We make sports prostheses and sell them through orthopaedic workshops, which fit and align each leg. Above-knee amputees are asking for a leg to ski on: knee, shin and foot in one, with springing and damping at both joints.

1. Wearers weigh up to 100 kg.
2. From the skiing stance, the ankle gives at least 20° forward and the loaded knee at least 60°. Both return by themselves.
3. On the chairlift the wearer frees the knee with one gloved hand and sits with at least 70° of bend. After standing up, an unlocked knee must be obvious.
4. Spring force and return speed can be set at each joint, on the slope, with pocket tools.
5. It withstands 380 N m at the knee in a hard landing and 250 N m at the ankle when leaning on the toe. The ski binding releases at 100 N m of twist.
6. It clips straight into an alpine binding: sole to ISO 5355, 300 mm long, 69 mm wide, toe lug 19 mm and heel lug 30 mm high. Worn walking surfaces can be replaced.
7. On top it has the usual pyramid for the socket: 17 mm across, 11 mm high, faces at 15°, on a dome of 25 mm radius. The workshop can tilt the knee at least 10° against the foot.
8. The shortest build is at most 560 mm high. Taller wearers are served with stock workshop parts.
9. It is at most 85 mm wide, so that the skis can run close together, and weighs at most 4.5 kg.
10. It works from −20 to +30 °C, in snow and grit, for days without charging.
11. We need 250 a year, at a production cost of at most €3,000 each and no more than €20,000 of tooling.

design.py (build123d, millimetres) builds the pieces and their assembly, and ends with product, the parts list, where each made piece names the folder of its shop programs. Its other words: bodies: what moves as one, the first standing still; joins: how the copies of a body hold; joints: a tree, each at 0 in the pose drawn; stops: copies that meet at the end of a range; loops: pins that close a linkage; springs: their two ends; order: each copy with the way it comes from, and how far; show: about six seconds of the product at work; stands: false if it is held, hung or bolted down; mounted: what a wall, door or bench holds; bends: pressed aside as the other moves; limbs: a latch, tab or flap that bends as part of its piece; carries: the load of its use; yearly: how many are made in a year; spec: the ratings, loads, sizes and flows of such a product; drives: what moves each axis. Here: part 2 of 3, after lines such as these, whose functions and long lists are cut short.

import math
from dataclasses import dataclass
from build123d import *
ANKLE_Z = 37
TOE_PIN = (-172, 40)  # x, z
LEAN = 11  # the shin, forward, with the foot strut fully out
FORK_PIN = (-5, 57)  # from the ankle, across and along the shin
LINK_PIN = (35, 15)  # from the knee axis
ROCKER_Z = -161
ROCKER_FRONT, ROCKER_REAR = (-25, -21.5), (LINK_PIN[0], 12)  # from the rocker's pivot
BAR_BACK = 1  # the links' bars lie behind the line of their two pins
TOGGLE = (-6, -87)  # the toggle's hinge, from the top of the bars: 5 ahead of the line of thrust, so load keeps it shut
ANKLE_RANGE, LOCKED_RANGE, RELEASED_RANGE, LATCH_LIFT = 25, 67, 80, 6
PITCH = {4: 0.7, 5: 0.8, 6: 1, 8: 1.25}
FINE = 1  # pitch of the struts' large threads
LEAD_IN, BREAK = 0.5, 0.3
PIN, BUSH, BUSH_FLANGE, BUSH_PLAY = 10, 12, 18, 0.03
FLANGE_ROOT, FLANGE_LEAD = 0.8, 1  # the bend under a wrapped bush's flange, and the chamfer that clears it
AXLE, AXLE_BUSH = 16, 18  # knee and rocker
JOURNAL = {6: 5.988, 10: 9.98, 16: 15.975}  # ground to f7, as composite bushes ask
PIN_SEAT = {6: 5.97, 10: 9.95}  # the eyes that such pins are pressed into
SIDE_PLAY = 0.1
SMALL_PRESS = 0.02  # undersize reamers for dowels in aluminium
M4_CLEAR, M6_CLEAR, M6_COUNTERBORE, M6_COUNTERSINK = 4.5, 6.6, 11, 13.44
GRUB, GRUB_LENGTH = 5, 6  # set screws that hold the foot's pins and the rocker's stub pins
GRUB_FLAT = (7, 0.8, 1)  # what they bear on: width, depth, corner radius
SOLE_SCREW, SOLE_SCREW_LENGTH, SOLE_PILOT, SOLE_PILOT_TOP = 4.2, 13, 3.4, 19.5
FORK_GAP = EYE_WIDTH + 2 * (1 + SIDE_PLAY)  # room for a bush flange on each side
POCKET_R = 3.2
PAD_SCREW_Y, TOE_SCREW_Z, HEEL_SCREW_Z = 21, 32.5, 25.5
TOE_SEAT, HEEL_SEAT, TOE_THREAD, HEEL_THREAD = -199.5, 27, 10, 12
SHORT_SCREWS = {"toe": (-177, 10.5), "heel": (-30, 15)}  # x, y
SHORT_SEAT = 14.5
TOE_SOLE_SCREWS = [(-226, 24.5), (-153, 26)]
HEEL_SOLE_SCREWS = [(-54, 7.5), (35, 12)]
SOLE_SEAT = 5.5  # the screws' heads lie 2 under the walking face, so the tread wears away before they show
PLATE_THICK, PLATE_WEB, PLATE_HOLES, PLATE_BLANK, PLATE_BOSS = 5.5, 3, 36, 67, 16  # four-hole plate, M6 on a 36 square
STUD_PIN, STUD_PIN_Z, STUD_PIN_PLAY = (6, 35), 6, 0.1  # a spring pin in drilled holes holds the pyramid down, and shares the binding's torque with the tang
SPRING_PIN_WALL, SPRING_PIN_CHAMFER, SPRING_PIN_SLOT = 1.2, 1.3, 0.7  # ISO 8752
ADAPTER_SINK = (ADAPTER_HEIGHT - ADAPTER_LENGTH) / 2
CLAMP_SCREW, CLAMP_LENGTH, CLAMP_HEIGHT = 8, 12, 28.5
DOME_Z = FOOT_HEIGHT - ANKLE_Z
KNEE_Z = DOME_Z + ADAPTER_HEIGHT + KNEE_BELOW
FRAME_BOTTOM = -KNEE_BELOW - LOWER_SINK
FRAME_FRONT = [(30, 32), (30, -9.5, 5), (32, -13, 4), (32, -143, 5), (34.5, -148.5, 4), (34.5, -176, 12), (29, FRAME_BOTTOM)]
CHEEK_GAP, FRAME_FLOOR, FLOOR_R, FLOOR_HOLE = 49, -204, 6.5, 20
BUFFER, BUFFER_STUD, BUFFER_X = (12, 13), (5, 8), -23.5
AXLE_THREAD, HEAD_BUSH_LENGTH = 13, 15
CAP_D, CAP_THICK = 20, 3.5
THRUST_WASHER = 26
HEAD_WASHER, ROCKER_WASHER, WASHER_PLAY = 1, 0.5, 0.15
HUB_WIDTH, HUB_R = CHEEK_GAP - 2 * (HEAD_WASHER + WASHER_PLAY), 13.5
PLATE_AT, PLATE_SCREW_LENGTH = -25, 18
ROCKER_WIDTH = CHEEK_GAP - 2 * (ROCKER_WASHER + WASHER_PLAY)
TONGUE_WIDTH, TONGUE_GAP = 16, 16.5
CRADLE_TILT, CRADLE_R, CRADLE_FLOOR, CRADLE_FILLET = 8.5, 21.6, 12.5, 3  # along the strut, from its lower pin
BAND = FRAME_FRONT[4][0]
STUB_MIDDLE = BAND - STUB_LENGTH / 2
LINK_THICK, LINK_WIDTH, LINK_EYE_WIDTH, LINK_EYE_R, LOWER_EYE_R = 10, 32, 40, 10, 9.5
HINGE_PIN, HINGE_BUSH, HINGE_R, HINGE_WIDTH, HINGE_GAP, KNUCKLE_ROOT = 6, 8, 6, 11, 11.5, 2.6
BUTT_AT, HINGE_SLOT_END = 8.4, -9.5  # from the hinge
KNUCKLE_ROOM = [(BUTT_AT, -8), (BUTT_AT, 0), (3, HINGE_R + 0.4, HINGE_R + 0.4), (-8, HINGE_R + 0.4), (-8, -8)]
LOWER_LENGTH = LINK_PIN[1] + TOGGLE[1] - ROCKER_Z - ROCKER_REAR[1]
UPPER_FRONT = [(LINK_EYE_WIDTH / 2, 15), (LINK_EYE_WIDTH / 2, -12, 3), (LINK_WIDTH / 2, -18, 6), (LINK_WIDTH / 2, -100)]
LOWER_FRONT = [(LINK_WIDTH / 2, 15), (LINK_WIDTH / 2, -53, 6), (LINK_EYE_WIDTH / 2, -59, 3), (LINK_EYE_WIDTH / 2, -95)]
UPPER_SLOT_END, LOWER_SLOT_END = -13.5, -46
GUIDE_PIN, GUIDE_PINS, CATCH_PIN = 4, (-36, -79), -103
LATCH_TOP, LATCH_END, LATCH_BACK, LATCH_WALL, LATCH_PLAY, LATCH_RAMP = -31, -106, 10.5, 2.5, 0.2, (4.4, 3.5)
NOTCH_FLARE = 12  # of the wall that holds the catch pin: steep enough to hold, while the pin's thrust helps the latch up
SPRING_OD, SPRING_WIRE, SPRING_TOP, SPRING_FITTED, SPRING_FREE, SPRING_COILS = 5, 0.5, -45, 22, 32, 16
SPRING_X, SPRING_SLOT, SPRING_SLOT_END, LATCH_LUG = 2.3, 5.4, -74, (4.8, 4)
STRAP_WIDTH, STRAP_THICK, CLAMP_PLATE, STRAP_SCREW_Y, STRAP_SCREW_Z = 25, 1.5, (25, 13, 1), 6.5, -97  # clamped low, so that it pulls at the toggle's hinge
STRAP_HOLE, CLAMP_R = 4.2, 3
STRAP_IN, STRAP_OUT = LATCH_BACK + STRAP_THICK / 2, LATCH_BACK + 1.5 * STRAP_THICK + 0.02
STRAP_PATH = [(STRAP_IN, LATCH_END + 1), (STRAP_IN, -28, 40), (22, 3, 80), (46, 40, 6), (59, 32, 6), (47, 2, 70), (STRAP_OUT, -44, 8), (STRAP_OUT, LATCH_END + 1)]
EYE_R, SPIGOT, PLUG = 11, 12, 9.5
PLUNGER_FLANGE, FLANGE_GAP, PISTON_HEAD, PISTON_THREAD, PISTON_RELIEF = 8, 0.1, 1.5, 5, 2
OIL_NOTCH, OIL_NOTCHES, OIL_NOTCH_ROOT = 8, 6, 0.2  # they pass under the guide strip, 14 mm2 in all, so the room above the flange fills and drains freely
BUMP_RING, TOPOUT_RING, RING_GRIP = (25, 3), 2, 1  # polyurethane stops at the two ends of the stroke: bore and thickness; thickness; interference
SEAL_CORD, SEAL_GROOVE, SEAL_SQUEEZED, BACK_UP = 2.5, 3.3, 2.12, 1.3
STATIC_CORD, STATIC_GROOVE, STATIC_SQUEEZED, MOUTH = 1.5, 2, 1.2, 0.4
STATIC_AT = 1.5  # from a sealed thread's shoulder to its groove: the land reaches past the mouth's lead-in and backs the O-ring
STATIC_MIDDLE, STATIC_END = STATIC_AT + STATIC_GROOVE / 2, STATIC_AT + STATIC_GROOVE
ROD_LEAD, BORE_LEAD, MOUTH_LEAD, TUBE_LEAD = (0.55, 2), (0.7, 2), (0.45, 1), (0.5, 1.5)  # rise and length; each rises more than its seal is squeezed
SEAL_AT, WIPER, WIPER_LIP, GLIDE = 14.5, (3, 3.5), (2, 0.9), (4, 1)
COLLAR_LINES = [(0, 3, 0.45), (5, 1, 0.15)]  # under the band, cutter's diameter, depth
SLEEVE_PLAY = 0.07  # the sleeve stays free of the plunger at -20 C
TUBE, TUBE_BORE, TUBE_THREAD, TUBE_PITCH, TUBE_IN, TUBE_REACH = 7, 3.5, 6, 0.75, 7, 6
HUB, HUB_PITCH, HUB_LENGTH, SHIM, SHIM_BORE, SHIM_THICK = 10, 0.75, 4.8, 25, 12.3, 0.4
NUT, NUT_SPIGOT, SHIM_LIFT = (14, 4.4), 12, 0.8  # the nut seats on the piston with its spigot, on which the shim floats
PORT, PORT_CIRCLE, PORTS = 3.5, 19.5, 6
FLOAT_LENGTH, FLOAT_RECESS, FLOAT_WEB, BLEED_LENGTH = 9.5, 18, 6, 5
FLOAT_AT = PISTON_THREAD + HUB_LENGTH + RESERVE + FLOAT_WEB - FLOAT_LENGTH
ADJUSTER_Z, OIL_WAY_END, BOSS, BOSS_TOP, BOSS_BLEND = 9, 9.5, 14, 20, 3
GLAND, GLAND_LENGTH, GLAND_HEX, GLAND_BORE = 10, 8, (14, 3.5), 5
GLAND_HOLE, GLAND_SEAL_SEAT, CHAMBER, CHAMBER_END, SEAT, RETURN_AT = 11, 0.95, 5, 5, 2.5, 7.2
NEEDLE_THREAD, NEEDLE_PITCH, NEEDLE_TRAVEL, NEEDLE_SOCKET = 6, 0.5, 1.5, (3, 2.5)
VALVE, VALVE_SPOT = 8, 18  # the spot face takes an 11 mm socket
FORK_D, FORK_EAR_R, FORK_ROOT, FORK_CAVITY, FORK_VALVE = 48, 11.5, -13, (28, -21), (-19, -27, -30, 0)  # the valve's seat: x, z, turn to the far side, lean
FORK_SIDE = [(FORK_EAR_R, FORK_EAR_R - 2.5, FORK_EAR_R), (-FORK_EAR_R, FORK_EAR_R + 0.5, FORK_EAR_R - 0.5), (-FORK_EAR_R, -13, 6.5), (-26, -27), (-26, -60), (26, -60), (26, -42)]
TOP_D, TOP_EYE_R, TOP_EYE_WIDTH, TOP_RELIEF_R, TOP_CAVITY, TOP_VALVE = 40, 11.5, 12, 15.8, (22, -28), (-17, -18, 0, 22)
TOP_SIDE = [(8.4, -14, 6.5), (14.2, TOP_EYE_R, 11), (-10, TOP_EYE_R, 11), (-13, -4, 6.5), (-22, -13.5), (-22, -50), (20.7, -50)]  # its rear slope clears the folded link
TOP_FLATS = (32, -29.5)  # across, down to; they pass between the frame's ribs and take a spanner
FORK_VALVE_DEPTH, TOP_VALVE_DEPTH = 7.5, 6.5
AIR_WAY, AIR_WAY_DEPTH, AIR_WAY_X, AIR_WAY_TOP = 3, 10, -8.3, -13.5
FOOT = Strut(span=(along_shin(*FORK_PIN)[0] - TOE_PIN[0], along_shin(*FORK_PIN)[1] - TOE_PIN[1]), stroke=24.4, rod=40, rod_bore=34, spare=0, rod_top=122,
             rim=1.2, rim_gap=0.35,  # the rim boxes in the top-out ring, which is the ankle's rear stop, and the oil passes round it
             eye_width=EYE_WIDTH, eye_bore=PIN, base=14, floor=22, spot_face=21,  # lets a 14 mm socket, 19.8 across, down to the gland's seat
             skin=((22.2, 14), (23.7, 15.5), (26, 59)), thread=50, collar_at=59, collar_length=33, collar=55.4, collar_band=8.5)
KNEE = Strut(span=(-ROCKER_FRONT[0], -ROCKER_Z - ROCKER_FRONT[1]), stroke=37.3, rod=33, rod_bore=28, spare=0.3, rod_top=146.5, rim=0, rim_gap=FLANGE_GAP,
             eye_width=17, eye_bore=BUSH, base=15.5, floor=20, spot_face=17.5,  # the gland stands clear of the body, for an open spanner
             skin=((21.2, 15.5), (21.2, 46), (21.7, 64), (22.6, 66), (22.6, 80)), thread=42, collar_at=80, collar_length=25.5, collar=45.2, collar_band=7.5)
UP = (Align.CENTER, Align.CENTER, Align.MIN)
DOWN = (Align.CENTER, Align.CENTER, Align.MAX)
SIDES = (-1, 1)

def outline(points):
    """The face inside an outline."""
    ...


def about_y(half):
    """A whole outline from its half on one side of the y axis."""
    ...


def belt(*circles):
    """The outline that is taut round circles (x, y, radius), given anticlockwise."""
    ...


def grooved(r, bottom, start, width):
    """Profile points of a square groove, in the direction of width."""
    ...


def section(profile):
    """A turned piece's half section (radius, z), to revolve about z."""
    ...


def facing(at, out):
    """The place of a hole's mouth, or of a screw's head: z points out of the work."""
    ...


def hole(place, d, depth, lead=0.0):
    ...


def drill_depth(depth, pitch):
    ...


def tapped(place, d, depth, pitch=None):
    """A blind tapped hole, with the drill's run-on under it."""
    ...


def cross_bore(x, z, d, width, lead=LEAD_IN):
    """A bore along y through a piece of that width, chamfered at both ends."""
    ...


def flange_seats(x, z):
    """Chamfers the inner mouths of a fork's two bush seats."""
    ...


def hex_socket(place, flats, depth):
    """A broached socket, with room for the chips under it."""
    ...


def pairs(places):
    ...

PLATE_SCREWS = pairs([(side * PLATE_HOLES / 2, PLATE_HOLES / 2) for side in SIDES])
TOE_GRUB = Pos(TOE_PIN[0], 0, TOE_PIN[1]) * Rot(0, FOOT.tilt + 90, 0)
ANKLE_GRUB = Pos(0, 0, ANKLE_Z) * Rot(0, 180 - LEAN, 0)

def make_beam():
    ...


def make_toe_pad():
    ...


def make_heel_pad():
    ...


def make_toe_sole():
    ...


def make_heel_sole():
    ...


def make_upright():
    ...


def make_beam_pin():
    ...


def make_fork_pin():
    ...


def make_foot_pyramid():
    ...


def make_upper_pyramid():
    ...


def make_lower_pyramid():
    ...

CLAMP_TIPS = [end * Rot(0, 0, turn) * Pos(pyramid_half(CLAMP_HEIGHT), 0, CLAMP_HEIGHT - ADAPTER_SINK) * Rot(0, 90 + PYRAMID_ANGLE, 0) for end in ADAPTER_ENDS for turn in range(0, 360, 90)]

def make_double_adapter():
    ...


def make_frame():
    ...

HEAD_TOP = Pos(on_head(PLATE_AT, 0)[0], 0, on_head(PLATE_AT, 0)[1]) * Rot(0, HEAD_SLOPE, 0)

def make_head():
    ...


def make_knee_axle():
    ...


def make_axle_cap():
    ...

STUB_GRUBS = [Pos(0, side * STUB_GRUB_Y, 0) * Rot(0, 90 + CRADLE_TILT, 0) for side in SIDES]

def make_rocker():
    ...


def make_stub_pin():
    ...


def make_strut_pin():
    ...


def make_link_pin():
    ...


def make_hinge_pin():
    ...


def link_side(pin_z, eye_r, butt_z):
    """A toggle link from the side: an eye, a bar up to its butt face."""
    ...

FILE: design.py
def make_upper_link():
    with BuildPart() as link:
        extrude(Plane.XZ * link_side(0, LINK_EYE_R, TOGGLE[1]), LINK_EYE_WIDTH / 2, both=True)
        with BuildSketch(Plane.YZ):
            add(outline(about_y(UPPER_FRONT)))
            add(outline(about_y([(TONGUE_GAP / 2, 20), (TONGUE_GAP / 2, UPPER_SLOT_END, POCKET_R)])), mode=Mode.SUBTRACT)
        extrude(amount=30, both=True, mode=Mode.INTERSECT)
        for out in SIDES:  # room for the lower link's knuckles
            with BuildSketch(Plane.XZ.offset(out * HINGE_WIDTH / 2)):
                add(Pos(*TOGGLE) * outline(KNUCKLE_ROOM))
                with Locations((-LINK_THICK / 2, TOGGLE[1])):
                    Rectangle(10, 30, align=(Align.MAX, Align.CENTER))
            extrude(amount=out * LINK_WIDTH, mode=Mode.SUBTRACT)
        with BuildSketch(Plane.YZ.offset(SPRING_X - SPRING_SLOT / 2)):  # the spring's bed, with a flat seat
            add(outline(about_y([(SPRING_SLOT / 2, SPRING_TOP - 1), (SPRING_SLOT / 2, SPRING_SLOT_END, 1.7)])))
            with Locations((0, SPRING_TOP - 1.7)):
                SlotOverall(SPRING_SLOT + 3.6, 3.4)
        extrude(amount=LINK_THICK, mode=Mode.SUBTRACT)
        cross_bore(-BAR_BACK, 0, PIN_SEAT[PIN], LINK_EYE_WIDTH)
        cross_bore(*TOGGLE, HINGE_BUSH, HINGE_WIDTH, BREAK)
        for z in GUIDE_PINS:
            cross_bore(0, z, GUIDE_PIN - SMALL_PRESS, LINK_WIDTH, BREAK)
    return link.part


def make_lower_link():
    with BuildPart() as link:
        extrude(Plane.XZ * link_side(-LOWER_LENGTH, LOWER_EYE_R, 0), LINK_EYE_WIDTH / 2, both=True)
        with BuildSketch(Plane.YZ):
            add(outline(about_y(LOWER_FRONT)))
            add(outline(about_y([(TONGUE_GAP / 2, -100), (TONGUE_GAP / 2, LOWER_SLOT_END, 6)])), mode=Mode.SUBTRACT)
        extrude(amount=30, both=True, mode=Mode.INTERSECT)
        with BuildSketch(Plane.YZ.offset(TOGGLE[0] + BUTT_AT)):  # room for the upper link's knuckle
            add(outline(about_y([(HINGE_GAP / 2, 10), (HINGE_GAP / 2, HINGE_SLOT_END, POCKET_R)])))
        extrude(amount=-20, mode=Mode.SUBTRACT)
        cross_bore(-BAR_BACK, -LOWER_LENGTH, PIN_SEAT[PIN], LINK_EYE_WIDTH)
        cross_bore(TOGGLE[0], 0, PIN_SEAT[HINGE_PIN], LINK_WIDTH, BREAK)
        cross_bore(0, CATCH_PIN - TOGGLE[1], GUIDE_PIN - SMALL_PRESS, LINK_WIDTH, BREAK)
    return link.part


LATCH_INSIDE = LINK_THICK / 2 + LATCH_PLAY
LATCH_WIDTH = LINK_WIDTH + 2 * (LATCH_PLAY + LATCH_WALL)
LATCH_SLOT = GUIDE_PIN + LATCH_PLAY


def make_latch():
    front, notch, flare = -LINK_THICK / 2, LATCH_SLOT / 2, 10 * math.tan(math.radians(NOTCH_FLARE / 2))
    with BuildPart() as latch:
        with BuildSketch(Plane.XZ):  # the ramp on the front horn lets the catch pin lift the latch as the toggle is pressed home
            add(outline([(front, LATCH_TOP), (front, LATCH_END + LATCH_RAMP[1]), (front + LATCH_RAMP[0], LATCH_END), (LATCH_BACK, LATCH_END), (LATCH_BACK, LATCH_TOP)]))
        extrude(amount=LATCH_WIDTH / 2, both=True)
        with BuildSketch(Plane.YZ.offset(LATCH_INSIDE)):
            Rectangle(LINK_WIDTH + 2 * LATCH_PLAY, 300)
            with Locations((0, SPRING_TOP - SPRING_FITTED - LATCH_LUG[1] / 2)):
                RectangleRounded(*LATCH_LUG, 0.5, mode=Mode.SUBTRACT)
        extrude(amount=-20, mode=Mode.SUBTRACT)
        with Locations((SPRING_X - SPRING_OD / 2 + 0.2, 0, SPRING_TOP - SPRING_FITTED)):
            Box(20, 10, 20, align=(Align.MAX, Align.CENTER, Align.CENTER), mode=Mode.SUBTRACT)
        with BuildSketch(Plane.XZ):
            with Locations(*[(0, z - LATCH_LIFT / 2) for z in GUIDE_PINS]):
                SlotOverall(LATCH_LIFT + GUIDE_PIN, LATCH_SLOT, rotation=90)
            add(belt((0, CATCH_PIN + LATCH_PLAY / 2, notch), (-flare, CATCH_PIN - 10, notch + flare)))
        extrude(amount=LATCH_WIDTH, both=True, mode=Mode.SUBTRACT)
        for side in SIDES:
            hole(facing((LATCH_BACK, side * STRAP_SCREW_Y, STRAP_SCREW_Z), (1, 0, 0)), 4, LATCH_BACK - LATCH_INSIDE)
    return latch.part


def make_latch_spring():
    with BuildPart() as spring:
        Cylinder(SPRING_OD / 2, SPRING_FITTED, align=UP)
        Cylinder(SPRING_OD / 2 - SPRING_WIRE, SPRING_FITTED, align=UP, mode=Mode.SUBTRACT)
    return spring.part


def beside_path(path, by):
    """The path moved to its left."""
    out = []
    for k, p in enumerate(path):
        ways = [(Vector(b[0], b[1]) - Vector(a[0], a[1])).normalized() for a, b in zip(path[max(k - 1, 0):k + 1], path[max(k, 1):k + 2])]
        lefts = [Vector(-w.Y, w.X) for w in (ways[0], ways[-1])]
        at = Vector(p[0], p[1]) + (lefts[0] + lefts[1]) * (by / (1 + lefts[0].dot(lefts[1])))
        out.append((at.X, at.Y, p[2] - by * math.copysign(1, ways[0].cross(ways[-1]).Z) if len(p) > 2 else 0))
    return out


def make_strap():
    with BuildPart() as strap:
        with BuildSketch(Plane.XZ):
            add(outline(beside_path(STRAP_PATH, STRAP_THICK / 2) + beside_path(STRAP_PATH, -STRAP_THICK / 2)[::-1]))
        extrude(amount=STRAP_WIDTH / 2, both=True)
        for side in SIDES:
            hole(facing((STRAP_OUT + STRAP_THICK, side * STRAP_SCREW_Y, STRAP_SCREW_Z), (1, 0, 0)), STRAP_HOLE, 3 * STRAP_THICK)
    return strap.part


def make_strap_plate():
    with BuildPart() as plate:
        with BuildSketch():
            RectangleRounded(*CLAMP_PLATE[:2], CLAMP_R)
            with GridLocations(2 * STRAP_SCREW_Y, 0, 2, 1):
                Circle(M4_CLEAR / 2, mode=Mode.SUBTRACT)
        extrude(amount=CLAMP_PLATE[2])
    return plate.part


# ---- Struts
ADJUSTER = Pos(-BOSS_TOP, 0, ADJUSTER_Z) * Rot(0, -90, 0)


def sealed_thread(d, shoulder, length):
    """Profile points of a male thread with an O-ring groove behind it, from its shoulder to its end."""
    way, land = math.copysign(1, length), (d + MOUTH) / 2 - 0.05
    groove = grooved(land, (d + MOUTH) / 2 - STATIC_SQUEEZED, shoulder + way * STATIC_AT, way * STATIC_GROOVE)
    return [(land, shoulder), *groove[:3], (d / 2, groove[3][1]), (d / 2, shoulder + length - way * 0.7), (d / 2 - 0.7, shoulder + length)]


def sealed_mouth(d, face, depth):
    """Profile points of the female thread for it: a smooth mouth, the thread and a relief."""
    way, r = math.copysign(1, depth), (d + MOUTH) / 2
    return [(r + MOUTH_LEAD[0], face), (r, face + way * MOUTH_LEAD[1]), *grooved(r, d / 2, face + way * 3.5, depth - way * 6), (r, face + depth)]


def body_outside(s):
    return [(s.skin[0][0], -EYE_R), *s.skin, *sealed_thread(s.thread, s.collar_at, SPIGOT - 0.05)]


def body_inside(s):
    return [(s.sleeve / 2 + BREAK, s.top - 0.05), (s.sleeve / 2, s.top - 0.05 - BREAK), (s.sleeve / 2, s.ledge), (s.barrel / 2, s.ledge), (s.barrel / 2, s.floor)]


def strut_body(s):
    with BuildPart() as body:
        revolve(section([(0, -EYE_R), *body_outside(s), *body_inside(s), (0, s.floor)]), Axis.Z)
        with BuildPart(mode=Mode.SUBTRACT):  # all under the base but the eye and the adjuster's boss
            with Locations((0, 0, s.base)):
                Box(70, 70, 40, align=DOWN)
            with BuildSketch(Plane.XZ):
                add(outline([(-BOSS_TOP, s.base), (-BOSS_TOP, -EYE_R), (EYE_R, -EYE_R, EYE_R), (EYE_R, s.base)]))
            extrude(amount=s.eye_width / 2, both=True, mode=Mode.SUBTRACT)
        with BuildPart(mode=Mode.SUBTRACT) as beside:  # the boss blends into eye and base
            with BuildSketch(Plane.YZ.offset(-EYE_R)):
                add(outline(about_y([(35, -20), (35, s.base), (BOSS / 2, s.base, 4.2), (BOSS / 2, ADJUSTER_Z - BOSS / 2, BOSS / 2)])))
            extrude(amount=-20)
            fillet([e for e in beside.edges().group_by(Axis.X)[-1] if e.bounding_box().min.Z > 0], BOSS_BLEND)
        with BuildSketch(Plane.XZ):
            Rectangle(30, 30, align=(Align.MAX, Align.MAX))
            Circle(EYE_R, mode=Mode.SUBTRACT)
        extrude(amount=s.eye_width, both=True, mode=Mode.SUBTRACT)
        hole(ADJUSTER * Pos(0, 0, 10), s.spot_face, 10)
        hole(ADJUSTER, GLAND, GLAND_HOLE - 1.6, GLAND_SEAL_SEAT)
        hole(ADJUSTER, GLAND - FINE, GLAND_HOLE)
        hole(ADJUSTER, CHAMBER, BOSS_TOP - CHAMBER_END)
        hole(ADJUSTER, SEAT, BOSS_TOP)
        hole(Pos(0, 0, s.floor), TUBE_THREAD, TUBE_IN + 1.2)
        hole(Pos(0, 0, s.floor), TUBE_THREAD - 0.8, s.floor - OIL_WAY_END)
        hole(Pos(-RETURN_AT, 0, s.floor), SEAT, s.floor - ADJUSTER_Z)
        cross_bore(0, 0, s.eye_bore, s.eye_width)
        if s.eye_bore == PIN:
            hole(facing((EYE_R, 0, 0), (1, 0, 0)), GRUB, EYE_R)
    return body.part


def collar_outside(s):
    r = s.collar / 2
    return [(r - 0.7, s.collar_length), (r, s.collar_length - 0.7), (r, 0.8), (r - 0.8, 0)]


def collar_inside(s):
    r, wiper, lip = s.rod / 2 + 0.1, s.rod / 2 + WIPER[0], s.rod / 2 + WIPER_LIP[0]
    foot, under = s.collar_length - WIPER[1], s.collar_length - WIPER_LIP[1]
    return [*sealed_mouth(s.thread, 0, SPIGOT), (r + LEAD_IN, SPIGOT), (r, SPIGOT + LEAD_IN), *grooved(r, s.rod / 2 + SEAL_SQUEEZED, SEAL_AT, SEAL_GROOVE + BACK_UP),
            (r, foot), (wiper, foot), (wiper, under), (lip, under), (lip, s.collar_length - BREAK), (lip + BREAK, s.collar_length)]


def turned(profile):
    with BuildPart() as piece:
        revolve(section(profile), Axis.Z)
    return piece.part


def collar(s):
    with BuildPart() as ring:
        revolve(section(collar_outside(s) + collar_inside(s)), Axis.Z)
        for under, d, depth in COLLAR_LINES:
            with Locations((0, 0, s.collar_length - s.collar_band - under)):
                Torus((s.collar + d) / 2 - depth, d / 2, mode=Mode.SUBTRACT)
    return ring.part


def plunger_outside(s):
    """The running face, and the flange that carries the guide strip and meets the top-out ring."""
    r, flange, length, groove = s.rod / 2 - 0.02, s.barrel / 2 - FLANGE_GAP, s.rod_top - s.rod_at, GLIDE[0] + 0.15
    rim, land = s.barrel / 2 - s.rim_gap, (PLUNGER_FLANGE + groove) / 2
    return [(r - ROD_LEAD[0], length), (r, length - ROD_LEAD[1]), (r, PLUNGER_FLANGE), (rim, PLUNGER_FLANGE), (rim, land),
            *grooved(flange, s.barrel / 2 - GLIDE[1], land, -groove)[1:], (flange, LEAD_IN), (flange - LEAD_IN, 0)]


def plunger_low_end(s):
    """The valve piston's thread is wide enough to let the floating piston's seal pass."""
    r, lead = s.piston / 2, PISTON_THREAD + PISTON_RELIEF
    return [(r + BREAK, 0), (r, BREAK), *grooved(r, r + MOUTH / 2, PISTON_THREAD, PISTON_RELIEF)[:3], (s.rod_bore / 2 + BORE_LEAD[0], lead), (s.rod_bore / 2, lead + BORE_LEAD[1])]


def plunger_top_end(s):
    length = s.rod_top - s.rod_at
    return [*sealed_mouth(s.plug, length, -SPIGOT), (s.rod_bore / 2, length - SPIGOT)]


def plunger(s):
    with BuildPart() as rod:
        revolve(section(plunger_outside(s) + plunger_low_end(s) + plunger_top_end(s)[::-1]), Axis.Z)
        with PolarLocations(s.notches_at, OIL_NOTCHES):
            Cylinder(OIL_NOTCH / 2, PLUNGER_FLANGE - s.rim, align=UP, mode=Mode.SUBTRACT)
    return rod.part


def sleeve_profile(s):
    inner, outer, length = s.rod / 2 + SLEEVE_PLAY, s.sleeve / 2 - 0.02, s.top - s.sleeve_at
    return [(outer - BREAK, length), (outer, length - BREAK), (outer, 0), (inner, 0), (inner, length - BREAK), (inner + BREAK, length)]


def piston_outside(s):
    """From the hub's end down to the head; z = 0 is the plunger's lower end."""
    r, head, top = s.piston / 2, s.barrel / 2 - 0.7, PISTON_THREAD + HUB_LENGTH
    return [(HUB / 2 - 0.5, top), (HUB / 2, top - 0.5), (HUB / 2, PISTON_THREAD + 1.1), (HUB / 2 - 0.5, PISTON_THREAD + 1.1), (HUB / 2 - 0.5, PISTON_THREAD),
            (r - 0.7, PISTON_THREAD), (r, PISTON_THREAD - 0.7), *grooved(r, r - 0.75, 1.5, -1.5)[:3], (head, 0), (head, BREAK - PISTON_HEAD), (head - BREAK, -PISTON_HEAD)]


TUBE_SEAL_AT = 0.5
PISTON_BORE = TUBE + 0.1


def valve_piston(s):
    with BuildPart() as piston:
        bore = [(PISTON_BORE / 2 + LEAD_IN, -PISTON_HEAD), (PISTON_BORE / 2, LEAD_IN - PISTON_HEAD), *grooved(PISTON_BORE / 2, TUBE / 2 + STATIC_SQUEEZED, TUBE_SEAL_AT, STATIC_GROOVE)]
        revolve(section([(PISTON_BORE / 2, PISTON_THREAD + HUB_LENGTH), *piston_outside(s), *bore]), Axis.Z)
        with PolarLocations(PORT_CIRCLE / 2, PORTS):
            Cylinder(PORT / 2, 40, mode=Mode.SUBTRACT)
    return piston.part


def float_outside(s):
    r = s.rod_bore / 2 - 0.06
    return [(r - LEAD_IN, FLOAT_LENGTH), (r, FLOAT_LENGTH - LEAD_IN), *grooved(r, s.rod_bore / 2 - SEAL_SQUEEZED, (FLOAT_LENGTH + SEAL_GROOVE) / 2, -SEAL_GROOVE), (r, LEAD_IN), (r - LEAD_IN, 0)]


def floating_piston(s):
    with BuildPart() as piston:
        revolve(section([(2, FLOAT_LENGTH), *float_outside(s), (2, 0)]), Axis.Z)
        hole(Rot(180, 0, 0), FLOAT_RECESS, FLOAT_LENGTH - FLOAT_WEB)
    return piston.part


def tube_outside(s):
    r, length = TUBE / 2 - 0.01, s.tube_top - s.floor
    return [(TUBE_THREAD / 2 - 0.5, -TUBE_IN), (TUBE_THREAD / 2, 0.5 - TUBE_IN), *grooved(TUBE_THREAD / 2, TUBE_THREAD / 2 - 0.5, -1.3, 1.3)[:3], (r, 0), (r, length - TUBE_LEAD[1]), (r - TUBE_LEAD[0], length)]


def return_tube(s):
    return turned([(TUBE_BORE / 2, -TUBE_IN), *tube_outside(s), (TUBE_BORE / 2, s.tube_top - s.floor)])


def make_shim():
    with BuildPart() as shim:
        with BuildSketch():
            Circle(SHIM / 2)
            Circle(SHIM_BORE / 2, mode=Mode.SUBTRACT)
        extrude(amount=SHIM_THICK)
    return shim.part


NUT_SHOULDER = SHIM_THICK + SHIM_LIFT
NUT_NECK = [(NUT_SPIGOT / 2 - BREAK, 0), (NUT_SPIGOT / 2, BREAK), (NUT_SPIGOT / 2, NUT_SHOULDER)]


def make_shim_nut():
    with BuildPart() as nut:
        with BuildSketch(Plane.XY.offset(NUT_SHOULDER)):
            RegularPolygon(NUT[0] / 2, 6, major_radius=False)
        extrude(amount=NUT[1] - NUT_SHOULDER)
        revolve(section([(0, 0), *NUT_NECK, (0, NUT_SHOULDER)]), Axis.Z)
        hole(Pos(0, 0, NUT[1]), HUB, NUT[1])
    return nut.part


GLAND_OUTSIDE = [(GLAND / 2 - 0.7, -GLAND_LENGTH), (GLAND / 2, 0.7 - GLAND_LENGTH), *grooved(GLAND / 2, GLAND / 2 - 0.75, -1.5, 1.5)[:3], (7.8, 0), (7.8, GLAND_HEX[1] - 0.8), (6.7, GLAND_HEX[1])]
GLAND_THREAD, GLAND_SINK = 3.5, 1.2
GLAND_CORE = (NEEDLE_THREAD - NEEDLE_PITCH) / 2, drill_depth(GLAND_THREAD, NEEDLE_PITCH) - GLAND_LENGTH
GLAND_LEAD = [GLAND_CORE, (GLAND_BORE / 2, GLAND_CORE[1] + 0.8)]  # leads the needle's seal into its bore


def make_adjuster_gland():
    with BuildPart() as gland:
        revolve(section([(GLAND_CORE[0], -GLAND_LENGTH), *GLAND_OUTSIDE, (GLAND_BORE / 2, GLAND_HEX[1]), *GLAND_LEAD[::-1]]), Axis.Z)
        with BuildSketch():
            RegularPolygon(GLAND_HEX[0] / 2, 6, major_radius=False)
        extrude(amount=20, both=True, mode=Mode.INTERSECT)
        hole(Pos(0, 0, -GLAND_LENGTH) * Rot(180, 0, 0), NEEDLE_THREAD, GLAND_THREAD)
        hole(Pos(0, 0, GLAND_HEX[1]), GLAND_BORE, 2, GLAND_SINK)
    return gland.part


NEEDLE_SEATED = CHAMBER_END - BOSS_TOP + NEEDLE_TRAVEL  # where the cone is as wide as the seat
NEEDLE_TOP, NEEDLE_SEAL_AT = 3, -1.8
NEEDLE_TIP = [(SEAT / 2 - 0.75, NEEDLE_SEATED - 1.5), (SEAT / 2 + 0.35, NEEDLE_SEATED + 0.7), (SEAT / 2 + 0.35, -GLAND_LENGTH), (NEEDLE_THREAD / 2 - 0.35, -GLAND_LENGTH), (NEEDLE_THREAD / 2, 0.35 - GLAND_LENGTH)]
NEEDLE_NECK = [(GLAND_BORE / 2 - 0.03 - BREAK, NEEDLE_TOP), (GLAND_BORE / 2 - 0.03, NEEDLE_TOP - BREAK), *grooved(GLAND_BORE / 2 - 0.03, GLAND_BORE / 2 - 0.85, NEEDLE_SEAL_AT + 1.3, -1.3),
               (GLAND_BORE / 2 - 0.03, GLAND_THREAD - GLAND_LENGTH), (NEEDLE_THREAD / 2, GLAND_THREAD - GLAND_LENGTH)]

def make_needle():
    with BuildPart() as needle:
        revolve(section([(0, NEEDLE_TIP[0][1]), *NEEDLE_TIP, *NEEDLE_NECK[::-1], (0, NEEDLE_TOP)]), Axis.Z)
        hex_socket(Pos(0, 0, NEEDLE_TOP), *NEEDLE_SOCKET)
    return needle.part


def end_outside(s, d, top, bevel):
    """The turned blank of a plunger's end fitting, from its thread up; z = 0 is the upper pin."""
    face = s.rod_top - s.length
    return [*sealed_thread(s.plug, face, -PLUG)[::-1], (d / 2 - bevel, face), (d / 2, face + 1.5 * bevel), (d / 2, top)]


def valve_seat(at):
    return Rot(0, 0, at[2]) * Pos(at[0], 0, at[1]) * Rot(0, -90 - at[3], 0)


FORK_BLANK = end_outside(FOOT, FORK_D, FORK_EAR_R + 0.5, 2)
TOP_BLANK = end_outside(KNEE, TOP_D, TOP_EYE_R + 0.5, 0.6)


def make_fork():
    with BuildPart() as fork:
        revolve(section([(0, FORK_BLANK[0][1]), *FORK_BLANK, (0, FORK_BLANK[-1][1])]), Axis.Z)
        with BuildSketch(Plane.XZ):
            add(outline(FORK_SIDE))
        extrude(amount=FORK_D, both=True, mode=Mode.INTERSECT)
        with Locations((0, 0, FORK_ROOT)):
            Box(2 * FORK_D, FORK_GAP, 40, align=UP, mode=Mode.SUBTRACT)
        hole(Pos(0, 0, FORK_CAVITY[1]), FORK_CAVITY[0], 50)
        cross_bore(0, 0, BUSH, FORK_D, 0)
        flange_seats(0, 0)
        hole(valve_seat(FORK_VALVE) * Pos(0, 0, 10), VALVE_SPOT, 10)
        hole(valve_seat(FORK_VALVE), VALVE, FORK_VALVE_DEPTH)
    return fork.part


def make_top_eye():
    with BuildPart() as top:
        revolve(section([(0, TOP_BLANK[0][1]), *TOP_BLANK, (0, TOP_BLANK[-1][1])]), Axis.Z)
        with BuildSketch(Plane.XZ):
            add(outline(TOP_SIDE))
        extrude(amount=TOP_D, both=True, mode=Mode.INTERSECT)
        for out in SIDES:
            with BuildSketch(Plane.XZ.offset(out * TOP_EYE_WIDTH / 2)):
                Circle(TOP_RELIEF_R)
            extrude(amount=out * TOP_D, mode=Mode.SUBTRACT)
            with Locations((0, out * (TOP_FLATS[0] + TOP_D) / 2, TOP_FLATS[1])):
                Box(TOP_D, TOP_D, TOP_D, align=UP, mode=Mode.SUBTRACT)
        hole(Pos(0, 0, TOP_CAVITY[1]), TOP_CAVITY[0], 50)
        cross_bore(0, 0, AXLE_BUSH, TOP_EYE_WIDTH, BREAK)
        hole(valve_seat(TOP_VALVE) * Pos(0, 0, 10), VALVE_SPOT, 10)
        tapped(valve_seat(TOP_VALVE), VALVE, TOP_VALVE_DEPTH, FINE)
        hole(valve_seat(TOP_VALVE), AIR_WAY, AIR_WAY_DEPTH)
        hole(Pos(AIR_WAY_X, 0, AIR_WAY_TOP), AIR_WAY, 20)
    return top.part


def make_foot_strut_body():
    return strut_body(FOOT)


def make_knee_strut_body():
    return strut_body(KNEE)


def make_foot_collar():
    return collar(FOOT)


def make_knee_collar():
    return collar(KNEE)


def make_foot_plunger():
    return plunger(FOOT)


def make_knee_plunger():
    return plunger(KNEE)


def make_foot_guide_sleeve():
    return turned(sleeve_profile(FOOT))


def make_knee_guide_sleeve():
    return turned(sleeve_profile(KNEE))


def make_foot_valve_piston():
    return valve_piston(FOOT)


def make_knee_valve_piston():
    return valve_piston(KNEE)


def make_foot_floating_piston():
    return floating_piston(FOOT)


def make_knee_floating_piston():
    return floating_piston(KNEE)


def make_foot_return_tube():
    return return_tube(FOOT)


def make_knee_return_tube():
    return return_tube(KNEE)


# ---- Bought parts
def screw(head, d, length, key, socket):
    """A socket screw from the profile of its head; the shank points down."""
    tip = 0.1 * d if d < 6 else 0.6
    with BuildPart() as part:
        revolve(section([(0, head[0][1]), *head, (d / 2, tip - length), (d / 2 - tip, -length), (0, -length)]), Axis.Z)
        with BuildSketch(Plane.XY.offset(head[0][1])):
            RegularPolygon(key / 2, 6, major_radius=False)
        extrude(amount=-socket, mode=Mode.SUBTRACT)
    return part.part


def make_cap_screw(length):
    return screw([(4.5, 6), (5, 5.4), (5, 0), (3, 0)], 6, length, 5, 3.3)


def make_countersunk_screw(length):
    return screw([(M6_COUNTERSINK / 2, 0), (3, 3 - M6_COUNTERSINK / 2)], 6, length, 4, 2.6)


def make_button_screw(d, length):
    head, high, key = {4: (7.6, 2.2, 2.5), 6: (10.5, 3.3, 4)}[d]
    return screw([(0.62 * key, high), (0.42 * head, 0.72 * high, 0.4 * head), (head / 2, 0.15 * high), (head / 2, 0), (d / 2, 0)], d, length, key, 0.6 * high)


def make_set_screw(d, length):
    return screw([(d / 2, 0)], d, length, d / 2, 0.39 * length)


def make_sole_screw():
    r = SOLE_SCREW / 2
    with BuildPart() as part:
        revolve(section([(0, 3.5), (2.6, 3.5), (4, 2), (4, 0), (r, 0), (r, 3.4 - SOLE_SCREW_LENGTH), (0.4, -SOLE_SCREW_LENGTH), (0, -SOLE_SCREW_LENGTH)]), Axis.Z)
        with Locations((0, 0, 3.5)):
            for turn in (0, 90):
                Box(4.4, 1, 2, rotation=(0, 0, turn), align=DOWN, mode=Mode.SUBTRACT)
    return part.part


def make_dowel(d, length):
    with BuildPart() as pin:
        Cylinder(d / 2, length, align=UP)
        chamfer(pin.edges().filter_by(GeomType.CIRCLE), 0.1 * d)
    return pin.part


def make_spring_pin(d, length):
    """A slotted pin as fitted, about its middle."""
    with BuildPart() as pin:
        Cylinder(d / 2, length)
        chamfer(pin.edges().filter_by(GeomType.CIRCLE), SPRING_PIN_CHAMFER, SPRING_PIN_WALL / 2)
        Cylinder(d / 2 - SPRING_PIN_WALL, length, mode=Mode.SUBTRACT)
        Box(d, SPRING_PIN_SLOT, length, align=(Align.MIN, Align.CENTER, Align.CENTER), mode=Mode.SUBTRACT)
    return pin.part


def make_bush(bore, length, flange=0):
    """A PTFE-lined wrapped bush with a wall of 1; a flange lies on z = 0, with the body under it."""
    inner, outer = (bore + BUSH_PLAY) / 2, bore / 2 + 1
    if flange:
        return turned([(inner, 1, FLANGE_ROOT + 1), (flange / 2, 1), (flange / 2, 0), (outer, 0, FLANGE_ROOT), (outer, 1.6 - length), (outer - 0.2, 1 - length), (inner, 1 - length)])
    return turned([(inner, 0), (outer - 0.2, 0), (outer, 0.6), (outer, length - 0.6), (outer - 0.2, length), (inner, length)])


def make_ring(bore, outside, length):
    return turned([(bore / 2, 0), (outside / 2, 0), (outside / 2, length), (bore / 2, length)])


def make_bump_ring(s):  # drawn at its free size, 2.5 % larger than the barrel that it grips
    (bore, thick), r = BUMP_RING, (s.barrel + RING_GRIP) / 2
    return turned([(bore / 2, 0), (r - 2 * LEAD_IN, 0), (r, 2 * LEAD_IN), (r, thick), (bore / 2, thick)])


def make_top_out_ring(s):  # drawn at its free size, 1 % larger than the sleeve's seat; it stays there when the flange leaves it
    return make_ring(s.rod + RING_GRIP, s.barrel + RING_GRIP, TOPOUT_RING)


def make_back_up_ring(s):  # scarf-cut to go into its groove
    return make_ring(s.rod, s.rod + 2 * SEAL_SQUEEZED, BACK_UP)


def make_o_ring(bore, cord):
    with BuildPart() as ring:
        Torus((bore + cord) / 2, cord / 2)
    return ring.part


def make_wiper(s):
    r = s.rod / 2
    return turned([(r + 0.6, 0), (r + WIPER[0], 0), (r + WIPER[0], WIPER[1] - 1), (r + 1.5, WIPER[1] - 1), (r + 0.5, WIPER[1]), (r - 0.1, WIPER[1])])


def make_glide_ring(s):
    """A strip laid round the flange, with an open joint."""
    with BuildPart() as ring:
        with BuildSketch():
            Circle(s.barrel / 2 - 0.03)
            Circle(s.barrel / 2 - GLIDE[1], mode=Mode.SUBTRACT)
            Rectangle(s.barrel, 3, align=(Align.MIN, Align.CENTER), mode=Mode.SUBTRACT)
        extrude(amount=GLIDE[0])
    return ring.part


VALVE_IN, VALVE_HEX, VALVE_STEM, VALVE_TOP, VALVE_CAP = 5, (11, 4), 7.7, 20, (10, 8.5)  # Schrader 8V1, for a shock pump
VALVE_NECK, VALVE_THREAD, CAP_SKIRT, CAP_KNURL = 6.8, 8, 9, (4.5, 24)  # the knurl's length and teeth


def make_air_valve():
    with BuildPart() as valve:
        revolve(section([(1.2, -VALVE_IN), (VALVE / 2 - 0.5, -VALVE_IN), (VALVE / 2, 0.5 - VALVE_IN), (VALVE / 2, 0), (VALVE_NECK / 2, 0), (VALVE_NECK / 2, VALVE_TOP - VALVE_THREAD - LEAD_IN),
                         (VALVE_STEM / 2, VALVE_TOP - VALVE_THREAD), (VALVE_STEM / 2, VALVE_TOP), (2.6, VALVE_TOP), (2.6, VALVE_TOP - 3), (0.8, VALVE_TOP - 3), (0.8, VALVE_TOP - 0.5), (0, VALVE_TOP - 0.5), (0, 2), (1.2, 2)]), Axis.Z)
        with BuildPart():  # the hexagon, with chamfered corners
            flats, high = VALVE_HEX
            revolve(section([(2, 0), (flats / 2 + 1, 0), (flats / 2 + 1, high - 0.8), (flats / 2 - 0.2, high), (2, high)]), Axis.Z)
            with BuildSketch():
                RegularPolygon(flats / 2, 6, major_radius=False)
            extrude(amount=high, mode=Mode.INTERSECT)
    return valve.part


def make_valve_cap():
    r, length, (band, teeth) = VALVE_CAP[0] / 2, VALVE_CAP[1], CAP_KNURL
    with BuildPart() as cap:
        revolve(section([(0, 0), (VALVE_STEM / 2, 0), (VALVE_STEM / 2, 2 - length), (CAP_SKIRT / 2, 2 - length), (CAP_SKIRT / 2, 2 - band), (r, 2 - band), (r, 2 - LEAD_IN),
                         (r - LEAD_IN, 2), (1.2, 2), (0, 1.3)]), Axis.Z)
        with PolarLocations(r + 0.2, teeth):
            Cylinder(0.4, length, mode=Mode.SUBTRACT)
    return cap.part


def make_buffer():  # drawn at its free height, reaching into the strut's eye
    (d, high), (stud, length) = BUFFER, BUFFER_STUD
    return turned([(0, -length), (stud / 2 - LEAD_IN, -length), (stud / 2, LEAD_IN - length), (stud / 2, 0), (d / 2, 0), (d / 2, high, 1), (0, high)])


def across(x, y, z, way=1):
    """A place whose z points along y."""
    return Pos(x, y, z) * Rot(-90 * way, 0, 0)


def up(z):
    return Pos(0, 0, z)


def static_ring(d):
    """The bore of the O-ring behind a sealed thread."""
    return d - 2


ANKLE_AT = up(ANKLE_Z) * Rot(0, -LEAN, 0)
FOOT_STRUT = Pos(TOE_PIN[0], 0, TOE_PIN[1]) * Rot(0, FOOT.tilt, 0)
ADAPTER_AT = ANKLE_AT * up(DOME_Z + ADAPTER_SINK)
KNEE_AT = ANKLE_AT * up(KNEE_Z)
LOWER_PLATE_AT = KNEE_AT * up(FRAME_BOTTOM) * Rot(180, 0, 0)
ROCKER_AT = KNEE_AT * up(ROCKER_Z)
KNEE_STRUT = ROCKER_AT * Pos(ROCKER_FRONT[0], 0, ROCKER_FRONT[1]) * Rot(0, KNEE.tilt, 0)
UPPER_AT = KNEE_AT * Pos(LINK_PIN[0] + BAR_BACK, 0, LINK_PIN[1])
LOWER_AT = UPPER_AT * up(TOGGLE[1])
UPPER_PIN_AT, LOWER_PIN_AT = UPPER_AT * Pos(-BAR_BACK, 0, 0), LOWER_AT * Pos(-BAR_BACK, 0, -LOWER_LENGTH)
STRAP_PLATE_AT = UPPER_AT * Pos(STRAP_OUT + STRAP_THICK / 2, 0, STRAP_SCREW_Z) * Rot(0, 90, 90)
STRUTS = [(KNEE_STRUT, KNEE), (FOOT_STRUT, FOOT)]
VALVES = [at * up(s.length) * valve_seat(TOP_VALVE if s is KNEE else FORK_VALVE) for at, s in STRUTS]
FORK_GRUB = ANKLE_AT * Pos(FORK_PIN[0], 0, FORK_PIN[1]) * Rot(0, 90, 0)
GRUBS = [(ANKLE_GRUB, PIN), (TOE_GRUB, PIN), (FORK_GRUB, PIN), *((ROCKER_AT * at, AXLE) for at in STUB_GRUBS)]
FLAT_TO_GRUB = Rot(0, -90, 0) * Rot(-90, 0, 0)  # lays a pin across the leg, with its flat toward the set screw

if __name__ == "__main__":
    gland, needle, shim, axle_cap, beam_pin, link_pin = make_adjuster_gland(), make_needle(), make_shim(), make_axle_cap(), make_beam_pin(), make_link_pin()
    long_screw, short_screw, sole_screw, grub = make_cap_screw(20), make_cap_screw(12), make_sole_screw(), make_set_screw(GRUB, GRUB_LENGTH)
    beam_bush, fork_bush, link_bush = make_bush(PIN, 9, BUSH_FLANGE), make_bush(PIN, 7, BUSH_FLANGE), make_bush(PIN, 15)
    clamp_screw, plate_screw, air_valve, valve_cap = make_set_screw(CLAMP_SCREW, CLAMP_LENGTH), make_countersunk_screw(PLATE_SCREW_LENGTH), make_air_valve(), make_valve_cap()
    stub_pin, head_washer, rocker_washer = make_stub_pin(), *(make_ring(AXLE + 0.06, THRUST_WASHER, thick) for thick in (HEAD_WASHER, ROCKER_WASHER))
    assembly = Compound(children=[
        Location() * make_beam(),  # Beam-1
        Location() * make_toe_pad(),  # Toe pad-1
        Location() * make_heel_pad(),  # Heel pad-1
        Location() * make_toe_sole(),  # Toe sole-1
        Location() * make_heel_sole(),  # Heel sole-1
        *[facing((x, side * PAD_SCREW_Y, z), (out, 0, 0)) * long_screw for x, z, out in ((TOE_SEAT, TOE_SCREW_Z, -1), (HEEL_SEAT, HEEL_SCREW_Z, 1)) for side in SIDES],  # Long pad screw
        *[facing((x, y, SHORT_SEAT), (0, 0, -1)) * short_screw for x, y in pairs(SHORT_SCREWS.values())],  # Short pad screw
        *[facing((x, y, SOLE_SEAT), (0, 0, -1)) * sole_screw for x, y in pairs(TOE_SOLE_SCREWS + HEEL_SOLE_SCREWS)],  # Sole screw
        *[across(x, side * FORK_GAP / 2, z, -side) * beam_bush for x, z in ((0, ANKLE_Z), TOE_PIN) for side in SIDES],  # Beam bush
        *[at * FLAT_TO_GRUB * beam_pin for at in (ANKLE_GRUB, TOE_GRUB)],  # Beam pin
        ANKLE_AT * make_upright(),  # Upright-1
        FORK_GRUB * FLAT_TO_GRUB * make_fork_pin(),  # Fork pin-1
        ANKLE_AT * up(DOME_Z) * make_foot_pyramid(),  # Foot pyramid-1
        *[at * up(JOURNAL[d] / 2 - GRUB_FLAT[1] + GRUB_LENGTH) * grub for at, d in GRUBS],  # Pin set screw
        ANKLE_AT * up(DOME_Z + STUD_PIN_Z) * Rot(0, -90, 0) * make_spring_pin(*STUD_PIN),  # Pyramid pin-1
        FOOT_STRUT * make_foot_strut_body(),  # Foot strut body-1
        FOOT_STRUT * up(FOOT.collar_at) * make_foot_collar(),  # Foot collar-1
        FOOT_STRUT * up(FOOT.sleeve_at) * make_foot_guide_sleeve(),  # Foot guide sleeve-1
        FOOT_STRUT * up(FOOT.floor) * make_foot_return_tube(),  # Foot return tube-1
        FOOT_STRUT * up(FOOT.rod_at) * make_foot_plunger(),  # Foot plunger-1
        FOOT_STRUT * up(FOOT.rod_at) * make_foot_valve_piston(),  # Foot valve piston-1
        FOOT_STRUT * up(FOOT.rod_at + FLOAT_AT) * make_foot_floating_piston(),  # Foot floating piston-1
        FOOT_STRUT * up(FOOT.length) * make_fork(),  # Fork-1
        *[FOOT_STRUT * across(0, side * FORK_GAP / 2, FOOT.length, -side) * fork_bush for side in SIDES],  # Fork bush
        FOOT_STRUT * up(FOOT.collar_at + STATIC_MIDDLE) * make_o_ring(static_ring(FOOT.thread), STATIC_CORD),  # Foot collar O-ring-1
        FOOT_STRUT * up(FOOT.collar_at + SEAL_AT + SEAL_GROOVE / 2) * make_o_ring(FOOT.rod - 0.5, SEAL_CORD),  # Foot rod seal-1
        FOOT_STRUT * up(FOOT.collar_at + SEAL_AT + SEAL_GROOVE) * make_back_up_ring(FOOT),  # Foot back-up ring-1
        FOOT_STRUT * up(FOOT.collar_at + FOOT.collar_length - WIPER[1]) * make_wiper(FOOT),  # Foot wiper-1
        FOOT_STRUT * up(FOOT.ledge) * make_top_out_ring(FOOT),  # Foot top-out ring-1
        FOOT_STRUT * up(FOOT.floor) * make_bump_ring(FOOT),  # Foot bump ring-1
        FOOT_STRUT * up(FOOT.rod_at + (PLUNGER_FLANGE - GLIDE[0]) / 2) * make_glide_ring(FOOT),  # Foot glide ring-1
        FOOT_STRUT * up(FOOT.rod_at + FLOAT_AT + FLOAT_LENGTH / 2) * make_o_ring(FOOT.rod_bore - 4.5, SEAL_CORD),  # Foot piston seal-1
        FOOT_STRUT * up(FOOT.rod_top - STATIC_MIDDLE) * make_o_ring(static_ring(FOOT.plug), STATIC_CORD),  # Fork O-ring-1
        ADAPTER_AT * make_double_adapter(),  # Double adapter-1
        *[ADAPTER_AT * tip * up(CLAMP_LENGTH) * clamp_screw for tip in CLAMP_TIPS],  # Adapter set screw
        LOWER_PLATE_AT * make_lower_pyramid(),  # Lower pyramid-1
        *[LOWER_PLATE_AT * Pos(x, y, PLATE_THICK) * plate_screw for x, y in PLATE_SCREWS],  # Lower plate screw
        KNEE_AT * make_frame(),  # Frame-1
        KNEE_AT * Pos(BUFFER_X, 0, FRAME_FLOOR) * make_buffer(),  # Buffer-1
        KNEE_AT * across(0, 0, 0) * make_knee_axle(),  # Knee axle-1
        *[KNEE_AT * across(0, side * FRAME_FRONT[0][0], 0, side) * axle_cap for side in SIDES],  # Axle cap
        *[KNEE_AT * across(0, side * (FRAME_FRONT[0][0] + CAP_THICK), 0, side) * make_button_screw(6, 14) for side in SIDES],  # Axle screw
        *[KNEE_AT * across(0, side * (HUB_WIDTH / 2 + SIDE_PLAY), 0, side) * head_washer for side in SIDES],  # Thrust washer
        *[ROCKER_AT * across(0, side * (ROCKER_WIDTH / 2 + SIDE_PLAY), 0, side) * rocker_washer for side in SIDES],  # Rocker washer
        KNEE_AT * make_head(),  # Head-1
        *[KNEE_AT * across(0, side * (HUB_WIDTH / 2 - LEAD_IN), 0, -side) * make_bush(AXLE, HEAD_BUSH_LENGTH) for side in SIDES],  # Head bush
        KNEE_AT * HEAD_TOP * make_upper_pyramid(),  # Upper pyramid-1
        *[KNEE_AT * HEAD_TOP * Pos(x, y, PLATE_THICK) * plate_screw for x, y in PLATE_SCREWS],  # Upper plate screw
        UPPER_PIN_AT * across(0, -7.5, 0) * link_bush,  # Lug bush-1
        ROCKER_AT * make_rocker(),  # Rocker-1
        *[ROCKER_AT * Rot(0, CRADLE_TILT, 0) * across(0, side * STUB_MIDDLE, 0, side) * stub_pin for side in SIDES],  # Stub pin
        *[ROCKER_AT * across(0, side * CHEEK_GAP / 2, 0, side) * make_bush(AXLE, BAND - CHEEK_GAP / 2) for side in SIDES],  # Rocker bush
        KNEE_STRUT * across(0, 0, 0) * make_strut_pin(),  # Strut pin-1
        *[at * across(0, -7.5, 0) * link_bush for at in (KNEE_STRUT, LOWER_PIN_AT)],  # Eye bush
        UPPER_AT * make_upper_link(),  # Upper link-1
        LOWER_AT * make_lower_link(),  # Lower link-1
        *[at * across(0, 0, 0) * link_pin for at in (UPPER_PIN_AT, LOWER_PIN_AT)],  # Link pin
        LOWER_AT * across(TOGGLE[0], 0, 0) * make_hinge_pin(),  # Hinge pin-1
        LOWER_AT * across(TOGGLE[0], -5, 0) * make_bush(HINGE_PIN, 10),  # Hinge bush-1
        *[UPPER_AT * across(0, -20, z) * make_dowel(GUIDE_PIN, 40) for z in (*GUIDE_PINS, CATCH_PIN)],  # Latch pin
        UPPER_AT * make_latch(),  # Latch-1
        UPPER_AT * Pos(SPRING_X, 0, SPRING_TOP - SPRING_FITTED) * make_latch_spring(),  # Latch spring-1
        UPPER_AT * make_strap(),  # Strap-1
        STRAP_PLATE_AT * make_strap_plate(),  # Strap plate-1
        *[STRAP_PLATE_AT * Pos(side * STRAP_SCREW_Y, 0, CLAMP_PLATE[2]) * make_button_screw(4, 8) for side in SIDES],  # Strap screw
        KNEE_STRUT * make_knee_strut_body(),  # Knee strut body-1
        KNEE_STRUT * up(KNEE.collar_at) * make_knee_collar(),  # Knee collar-1
        KNEE_STRUT * up(KNEE.sleeve_at) * make_knee_guide_sleeve(),  # Knee guide sleeve-1
        KNEE_STRUT * up(KNEE.floor) * make_knee_return_tube(),  # Knee return tube-1
        KNEE_STRUT * up(KNEE.rod_at) * make_knee_plunger(),  # Knee plunger-1
        KNEE_STRUT * up(KNEE.rod_at) * make_knee_valve_piston(),  # Knee valve piston-1
        KNEE_STRUT * up(KNEE.rod_at + FLOAT_AT) * make_knee_floating_piston(),  # Knee floating piston-1
        KNEE_STRUT * up(KNEE.length) * make_top_eye(),  # Top eye-1
        KNEE_AT * across(0, -TOP_EYE_WIDTH / 2, 0) * make_bush(AXLE, TOP_EYE_WIDTH),  # Top eye bush-1
        KNEE_STRUT * up(KNEE.collar_at + STATIC_MIDDLE) * make_o_ring(static_ring(KNEE.thread), STATIC_CORD),  # Knee collar O-ring-1
        KNEE_STRUT * up(KNEE.collar_at + SEAL_AT + SEAL_GROOVE / 2) * make_o_ring(KNEE.rod - 0.5, SEAL_CORD),  # Knee rod seal-1
        KNEE_STRUT * up(KNEE.collar_at + SEAL_AT + SEAL_GROOVE) * make_back_up_ring(KNEE),  # Knee back-up ring-1
        KNEE_STRUT * up(KNEE.collar_at + KNEE.collar_length - WIPER[1]) * make_wiper(KNEE),  # Knee wiper-1
        KNEE_STRUT * up(KNEE.ledge) * make_top_out_ring(KNEE),  # Knee top-out ring-1
        KNEE_STRUT * up(KNEE.floor) * make_bump_ring(KNEE),  # Knee bump ring-1
        KNEE_STRUT * up(KNEE.rod_at + (PLUNGER_FLANGE - GLIDE[0]) / 2) * make_glide_ring(KNEE),  # Knee glide ring-1
        KNEE_STRUT * up(KNEE.rod_at + FLOAT_AT + FLOAT_LENGTH / 2) * make_o_ring(KNEE.rod_bore - 4.5, SEAL_CORD),  # Knee piston seal-1
        KNEE_STRUT * up(KNEE.rod_top - STATIC_MIDDLE) * make_o_ring(static_ring(KNEE.plug), STATIC_CORD),  # Top eye O-ring-1
        *[at * up(s.rod_at + PISTON_THREAD) * shim for at, s in STRUTS],  # Shim
        *[at * up(s.rod_at + PISTON_THREAD) * make_shim_nut() for at, s in STRUTS],  # Shim nut
        *[at * up(s.rod_at + TUBE_SEAL_AT + STATIC_GROOVE / 2) * make_o_ring(TUBE - 0.3, STATIC_CORD) for at, s in STRUTS],  # Tube seal
        *[at * up(s.rod_at + FLOAT_AT + FLOAT_LENGTH) * make_button_screw(4, BLEED_LENGTH) for at, s in STRUTS],  # Bleed screw
        *[at * ADJUSTER * gland for at, s in STRUTS],  # Adjuster gland
        *[at * ADJUSTER * up(-0.55) * make_o_ring(GLAND - 1.7, 1.3) for at, s in STRUTS],  # Gland O-ring
        *[at * ADJUSTER * needle for at, s in STRUTS],  # Needle
        *[at * ADJUSTER * up(NEEDLE_SEAL_AT + 0.65) * make_o_ring(3.2, 1) for at, s in STRUTS],  # Needle seal
        *[at * air_valve for at in VALVES],  # Air valve
        *[at * up(VALVE_TOP) * valve_cap for at in VALVES],  # Valve cap
    ])


def spot(place):
    return [round(v, 3) for v in place.position]


def way(place, sign=1):
    """The direction of a place's z."""
    return [round(sign * v, 5) for v in place.z_axis.direction]


def copies(name, *numbers):
    return [f"{name}-{n}" for n in numbers]


def put(names, direction, travel):
    return {"put": [names] if isinstance(names, str) else names, "from": direction, "travel": travel}


def group(name, first, *steps):
    return {"group": name, "steps": [{"put": [first]}, *steps]}


def made(material, finish, **more):
    return {"material": material, "finish": finish, **more}


def o_ring(bore, cord):  # low-temperature NBR, all 90 Shore A; drawn unsqueezed
    return {"bought": f"ORING {bore:g}x{cord:g}", "material": "rubber NBR, 90 Shore A", "finish": "black rubber"}


def bush(name, grams):
    return {"bought": name, "material": "steel strip with sintered bronze and PTFE lining", "finish": "bronze", "grams": grams}


def stainless(size):
    return {"bought": size, "material": "stainless steel 316", "finish": "stainless steel"}


def dowel(d, length):
    return {"bought": f"hardened dowel pin {d} m6 x {length}, stainless C1, ISO 8734", "material": "stainless steel 420", "finish": "stainless steel", "grams": round(0.006 * d * d * length, 1)}


def thread(male, d, pitch, start, end):
    return {"male": male, "d": d, "pitch": pitch, "from": [0, 0, start], "to": [0, 0, end]}


def thread_at(place, d, pitch, depth):
    return {"male": False, "d": d, "pitch": pitch, "from": spot(place), "to": spot(place * up(-depth))}


HARD, SOFT = "aluminium 7075-T6", "aluminium 6061-T6"
TITANIUM, PIN_STEEL = "titanium Ti-6Al-4V", "stainless steel 420"
BLACK, RED, BRIGHT, GREY, BRONZE_TINT = "#1b1a1c anodised aluminium", "#c4161c anodised aluminium", "#dfe2e5 anodised aluminium", "#97978f anodised aluminium", "#b5ae90 anodised aluminium"
Y, NEAR, TOP, UNDER, TOE, HEEL = [0, 1, 0], [0, -1, 0], [0, 0, 1], [0, 0, -1], [-1, 0, 0], [1, 0, 0]
SHIN_UP, SHIN_DOWN, BEHIND = way(KNEE_AT), way(KNEE_AT, -1), way(KNEE_AT * Rot(0, 90, 0))

MADE = {
    "Beam": made(HARD, BLACK), "Toe pad": made(SOFT, BLACK), "Heel pad": made(SOFT, BLACK),
    "Toe sole": made("TPU", "#222224 plastic"), "Heel sole": made("TPU", "#222224 plastic"),
    "Upright": made(HARD, BLACK),
    **{name: made(PIN_STEEL, "stainless steel") for name in ("Beam pin", "Fork pin", "Knee axle", "Stub pin", "Strut pin", "Link pin", "Hinge pin")},
    "Foot pyramid": made(PIN_STEEL, "stainless steel"),
    "Frame": made(HARD, BLACK), "Head": made(HARD, BLACK), "Axle cap": made(SOFT, BLACK),
    "Rocker": made(TITANIUM, "titanium"), "Upper link": made(HARD, RED), "Lower link": made(HARD, RED), "Latch": made(HARD, RED),
    "Latch spring": made("stainless steel 304", "stainless steel"), "Strap plate": made("stainless steel 304", "stainless steel"),
    "Strap": made("fabric", "black fabric"),  # polyester webbing, hot-cut and folded by hand
    "Fork": made(HARD, BRIGHT, threads=[thread(True, FOOT.plug, FINE, FOOT.rod_top - FOOT.length - STATIC_END, FOOT.rod_top - FOOT.length - PLUG)]),
    "Top eye": made(HARD, BRIGHT, threads=[thread(True, KNEE.plug, FINE, KNEE.rod_top - KNEE.length - STATIC_END, KNEE.rod_top - KNEE.length - PLUG)]),
    "Shim": made("stainless spring steel 301", "stainless steel"),
    "Shim nut": made("brass C360", "brass", threads=[thread(False, HUB, HUB_PITCH, 0, NUT[1])]),
    "Adjuster gland": made(HARD, BRIGHT, threads=[thread(True, GLAND, FINE, -1.5, -GLAND_LENGTH), thread(False, NEEDLE_THREAD, NEEDLE_PITCH, -GLAND_LENGTH, GLAND_THREAD - GLAND_LENGTH)]),
    "Needle": made("stainless steel 303", "stainless steel", threads=[thread(True, NEEDLE_THREAD, NEEDLE_PITCH, -GLAND_LENGTH, GLAND_THREAD - GLAND_LENGTH)]),
}
# Every screw, set screw, stud and strut thread goes in with thread locker, but for adjusters, bleed screws, valve caps and sole screws.
# M6 screws take 10 N m, the adapter's set screws 15.
BOUGHT = {
    "Long pad screw": stainless("ISO4762 M6x20"), "Short pad screw": stainless("ISO4762 M6x12"),
    "Sole screw": stainless("TAPPING 4.2x13"),
    "Beam bush": bush("flanged composite bush 10 x 12 x 9, flange 18", 3.4), "Fork bush": bush("flanged composite bush 10 x 12 x 7, flange 18", 2.9),
    "Pin set screw": stainless("ISO4026 M5x6"),
    # The adapter and both four-hole pyramids are catalogue parts of the modular prosthetic system
    "Double adapter": {"bought": "modular prosthetic double adapter, 75 long, two pyramid receivers, titanium, ISO 10328 P6", "material": TITANIUM, "finish": "#d8dadd titanium", "grams": 99,
                       "threads": [thread_at(tip * up(CLAMP_LENGTH), CLAMP_SCREW, PITCH[CLAMP_SCREW], CLAMP_LENGTH - 4) for tip in CLAMP_TIPS]},
    "Upper pyramid": {"bought": "modular prosthetic four-hole pyramid adapter, low dome, titanium, ISO 10328 P6", "material": TITANIUM, "finish": "titanium", "grams": 66},
    "Lower pyramid": {"bought": "modular prosthetic four-hole pyramid adapter, high dome, titanium, ISO 10328 P6", "material": TITANIUM, "finish": "titanium", "grams": 91},
    "Adapter set screw": {"bought": f"ISO4026 M{CLAMP_SCREW}x{CLAMP_LENGTH}", "material": TITANIUM, "finish": "titanium"},
    "Lower plate screw": stainless(f"ISO10642 M6x{PLATE_SCREW_LENGTH}"), "Upper plate screw": stainless(f"ISO10642 M6x{PLATE_SCREW_LENGTH}"),
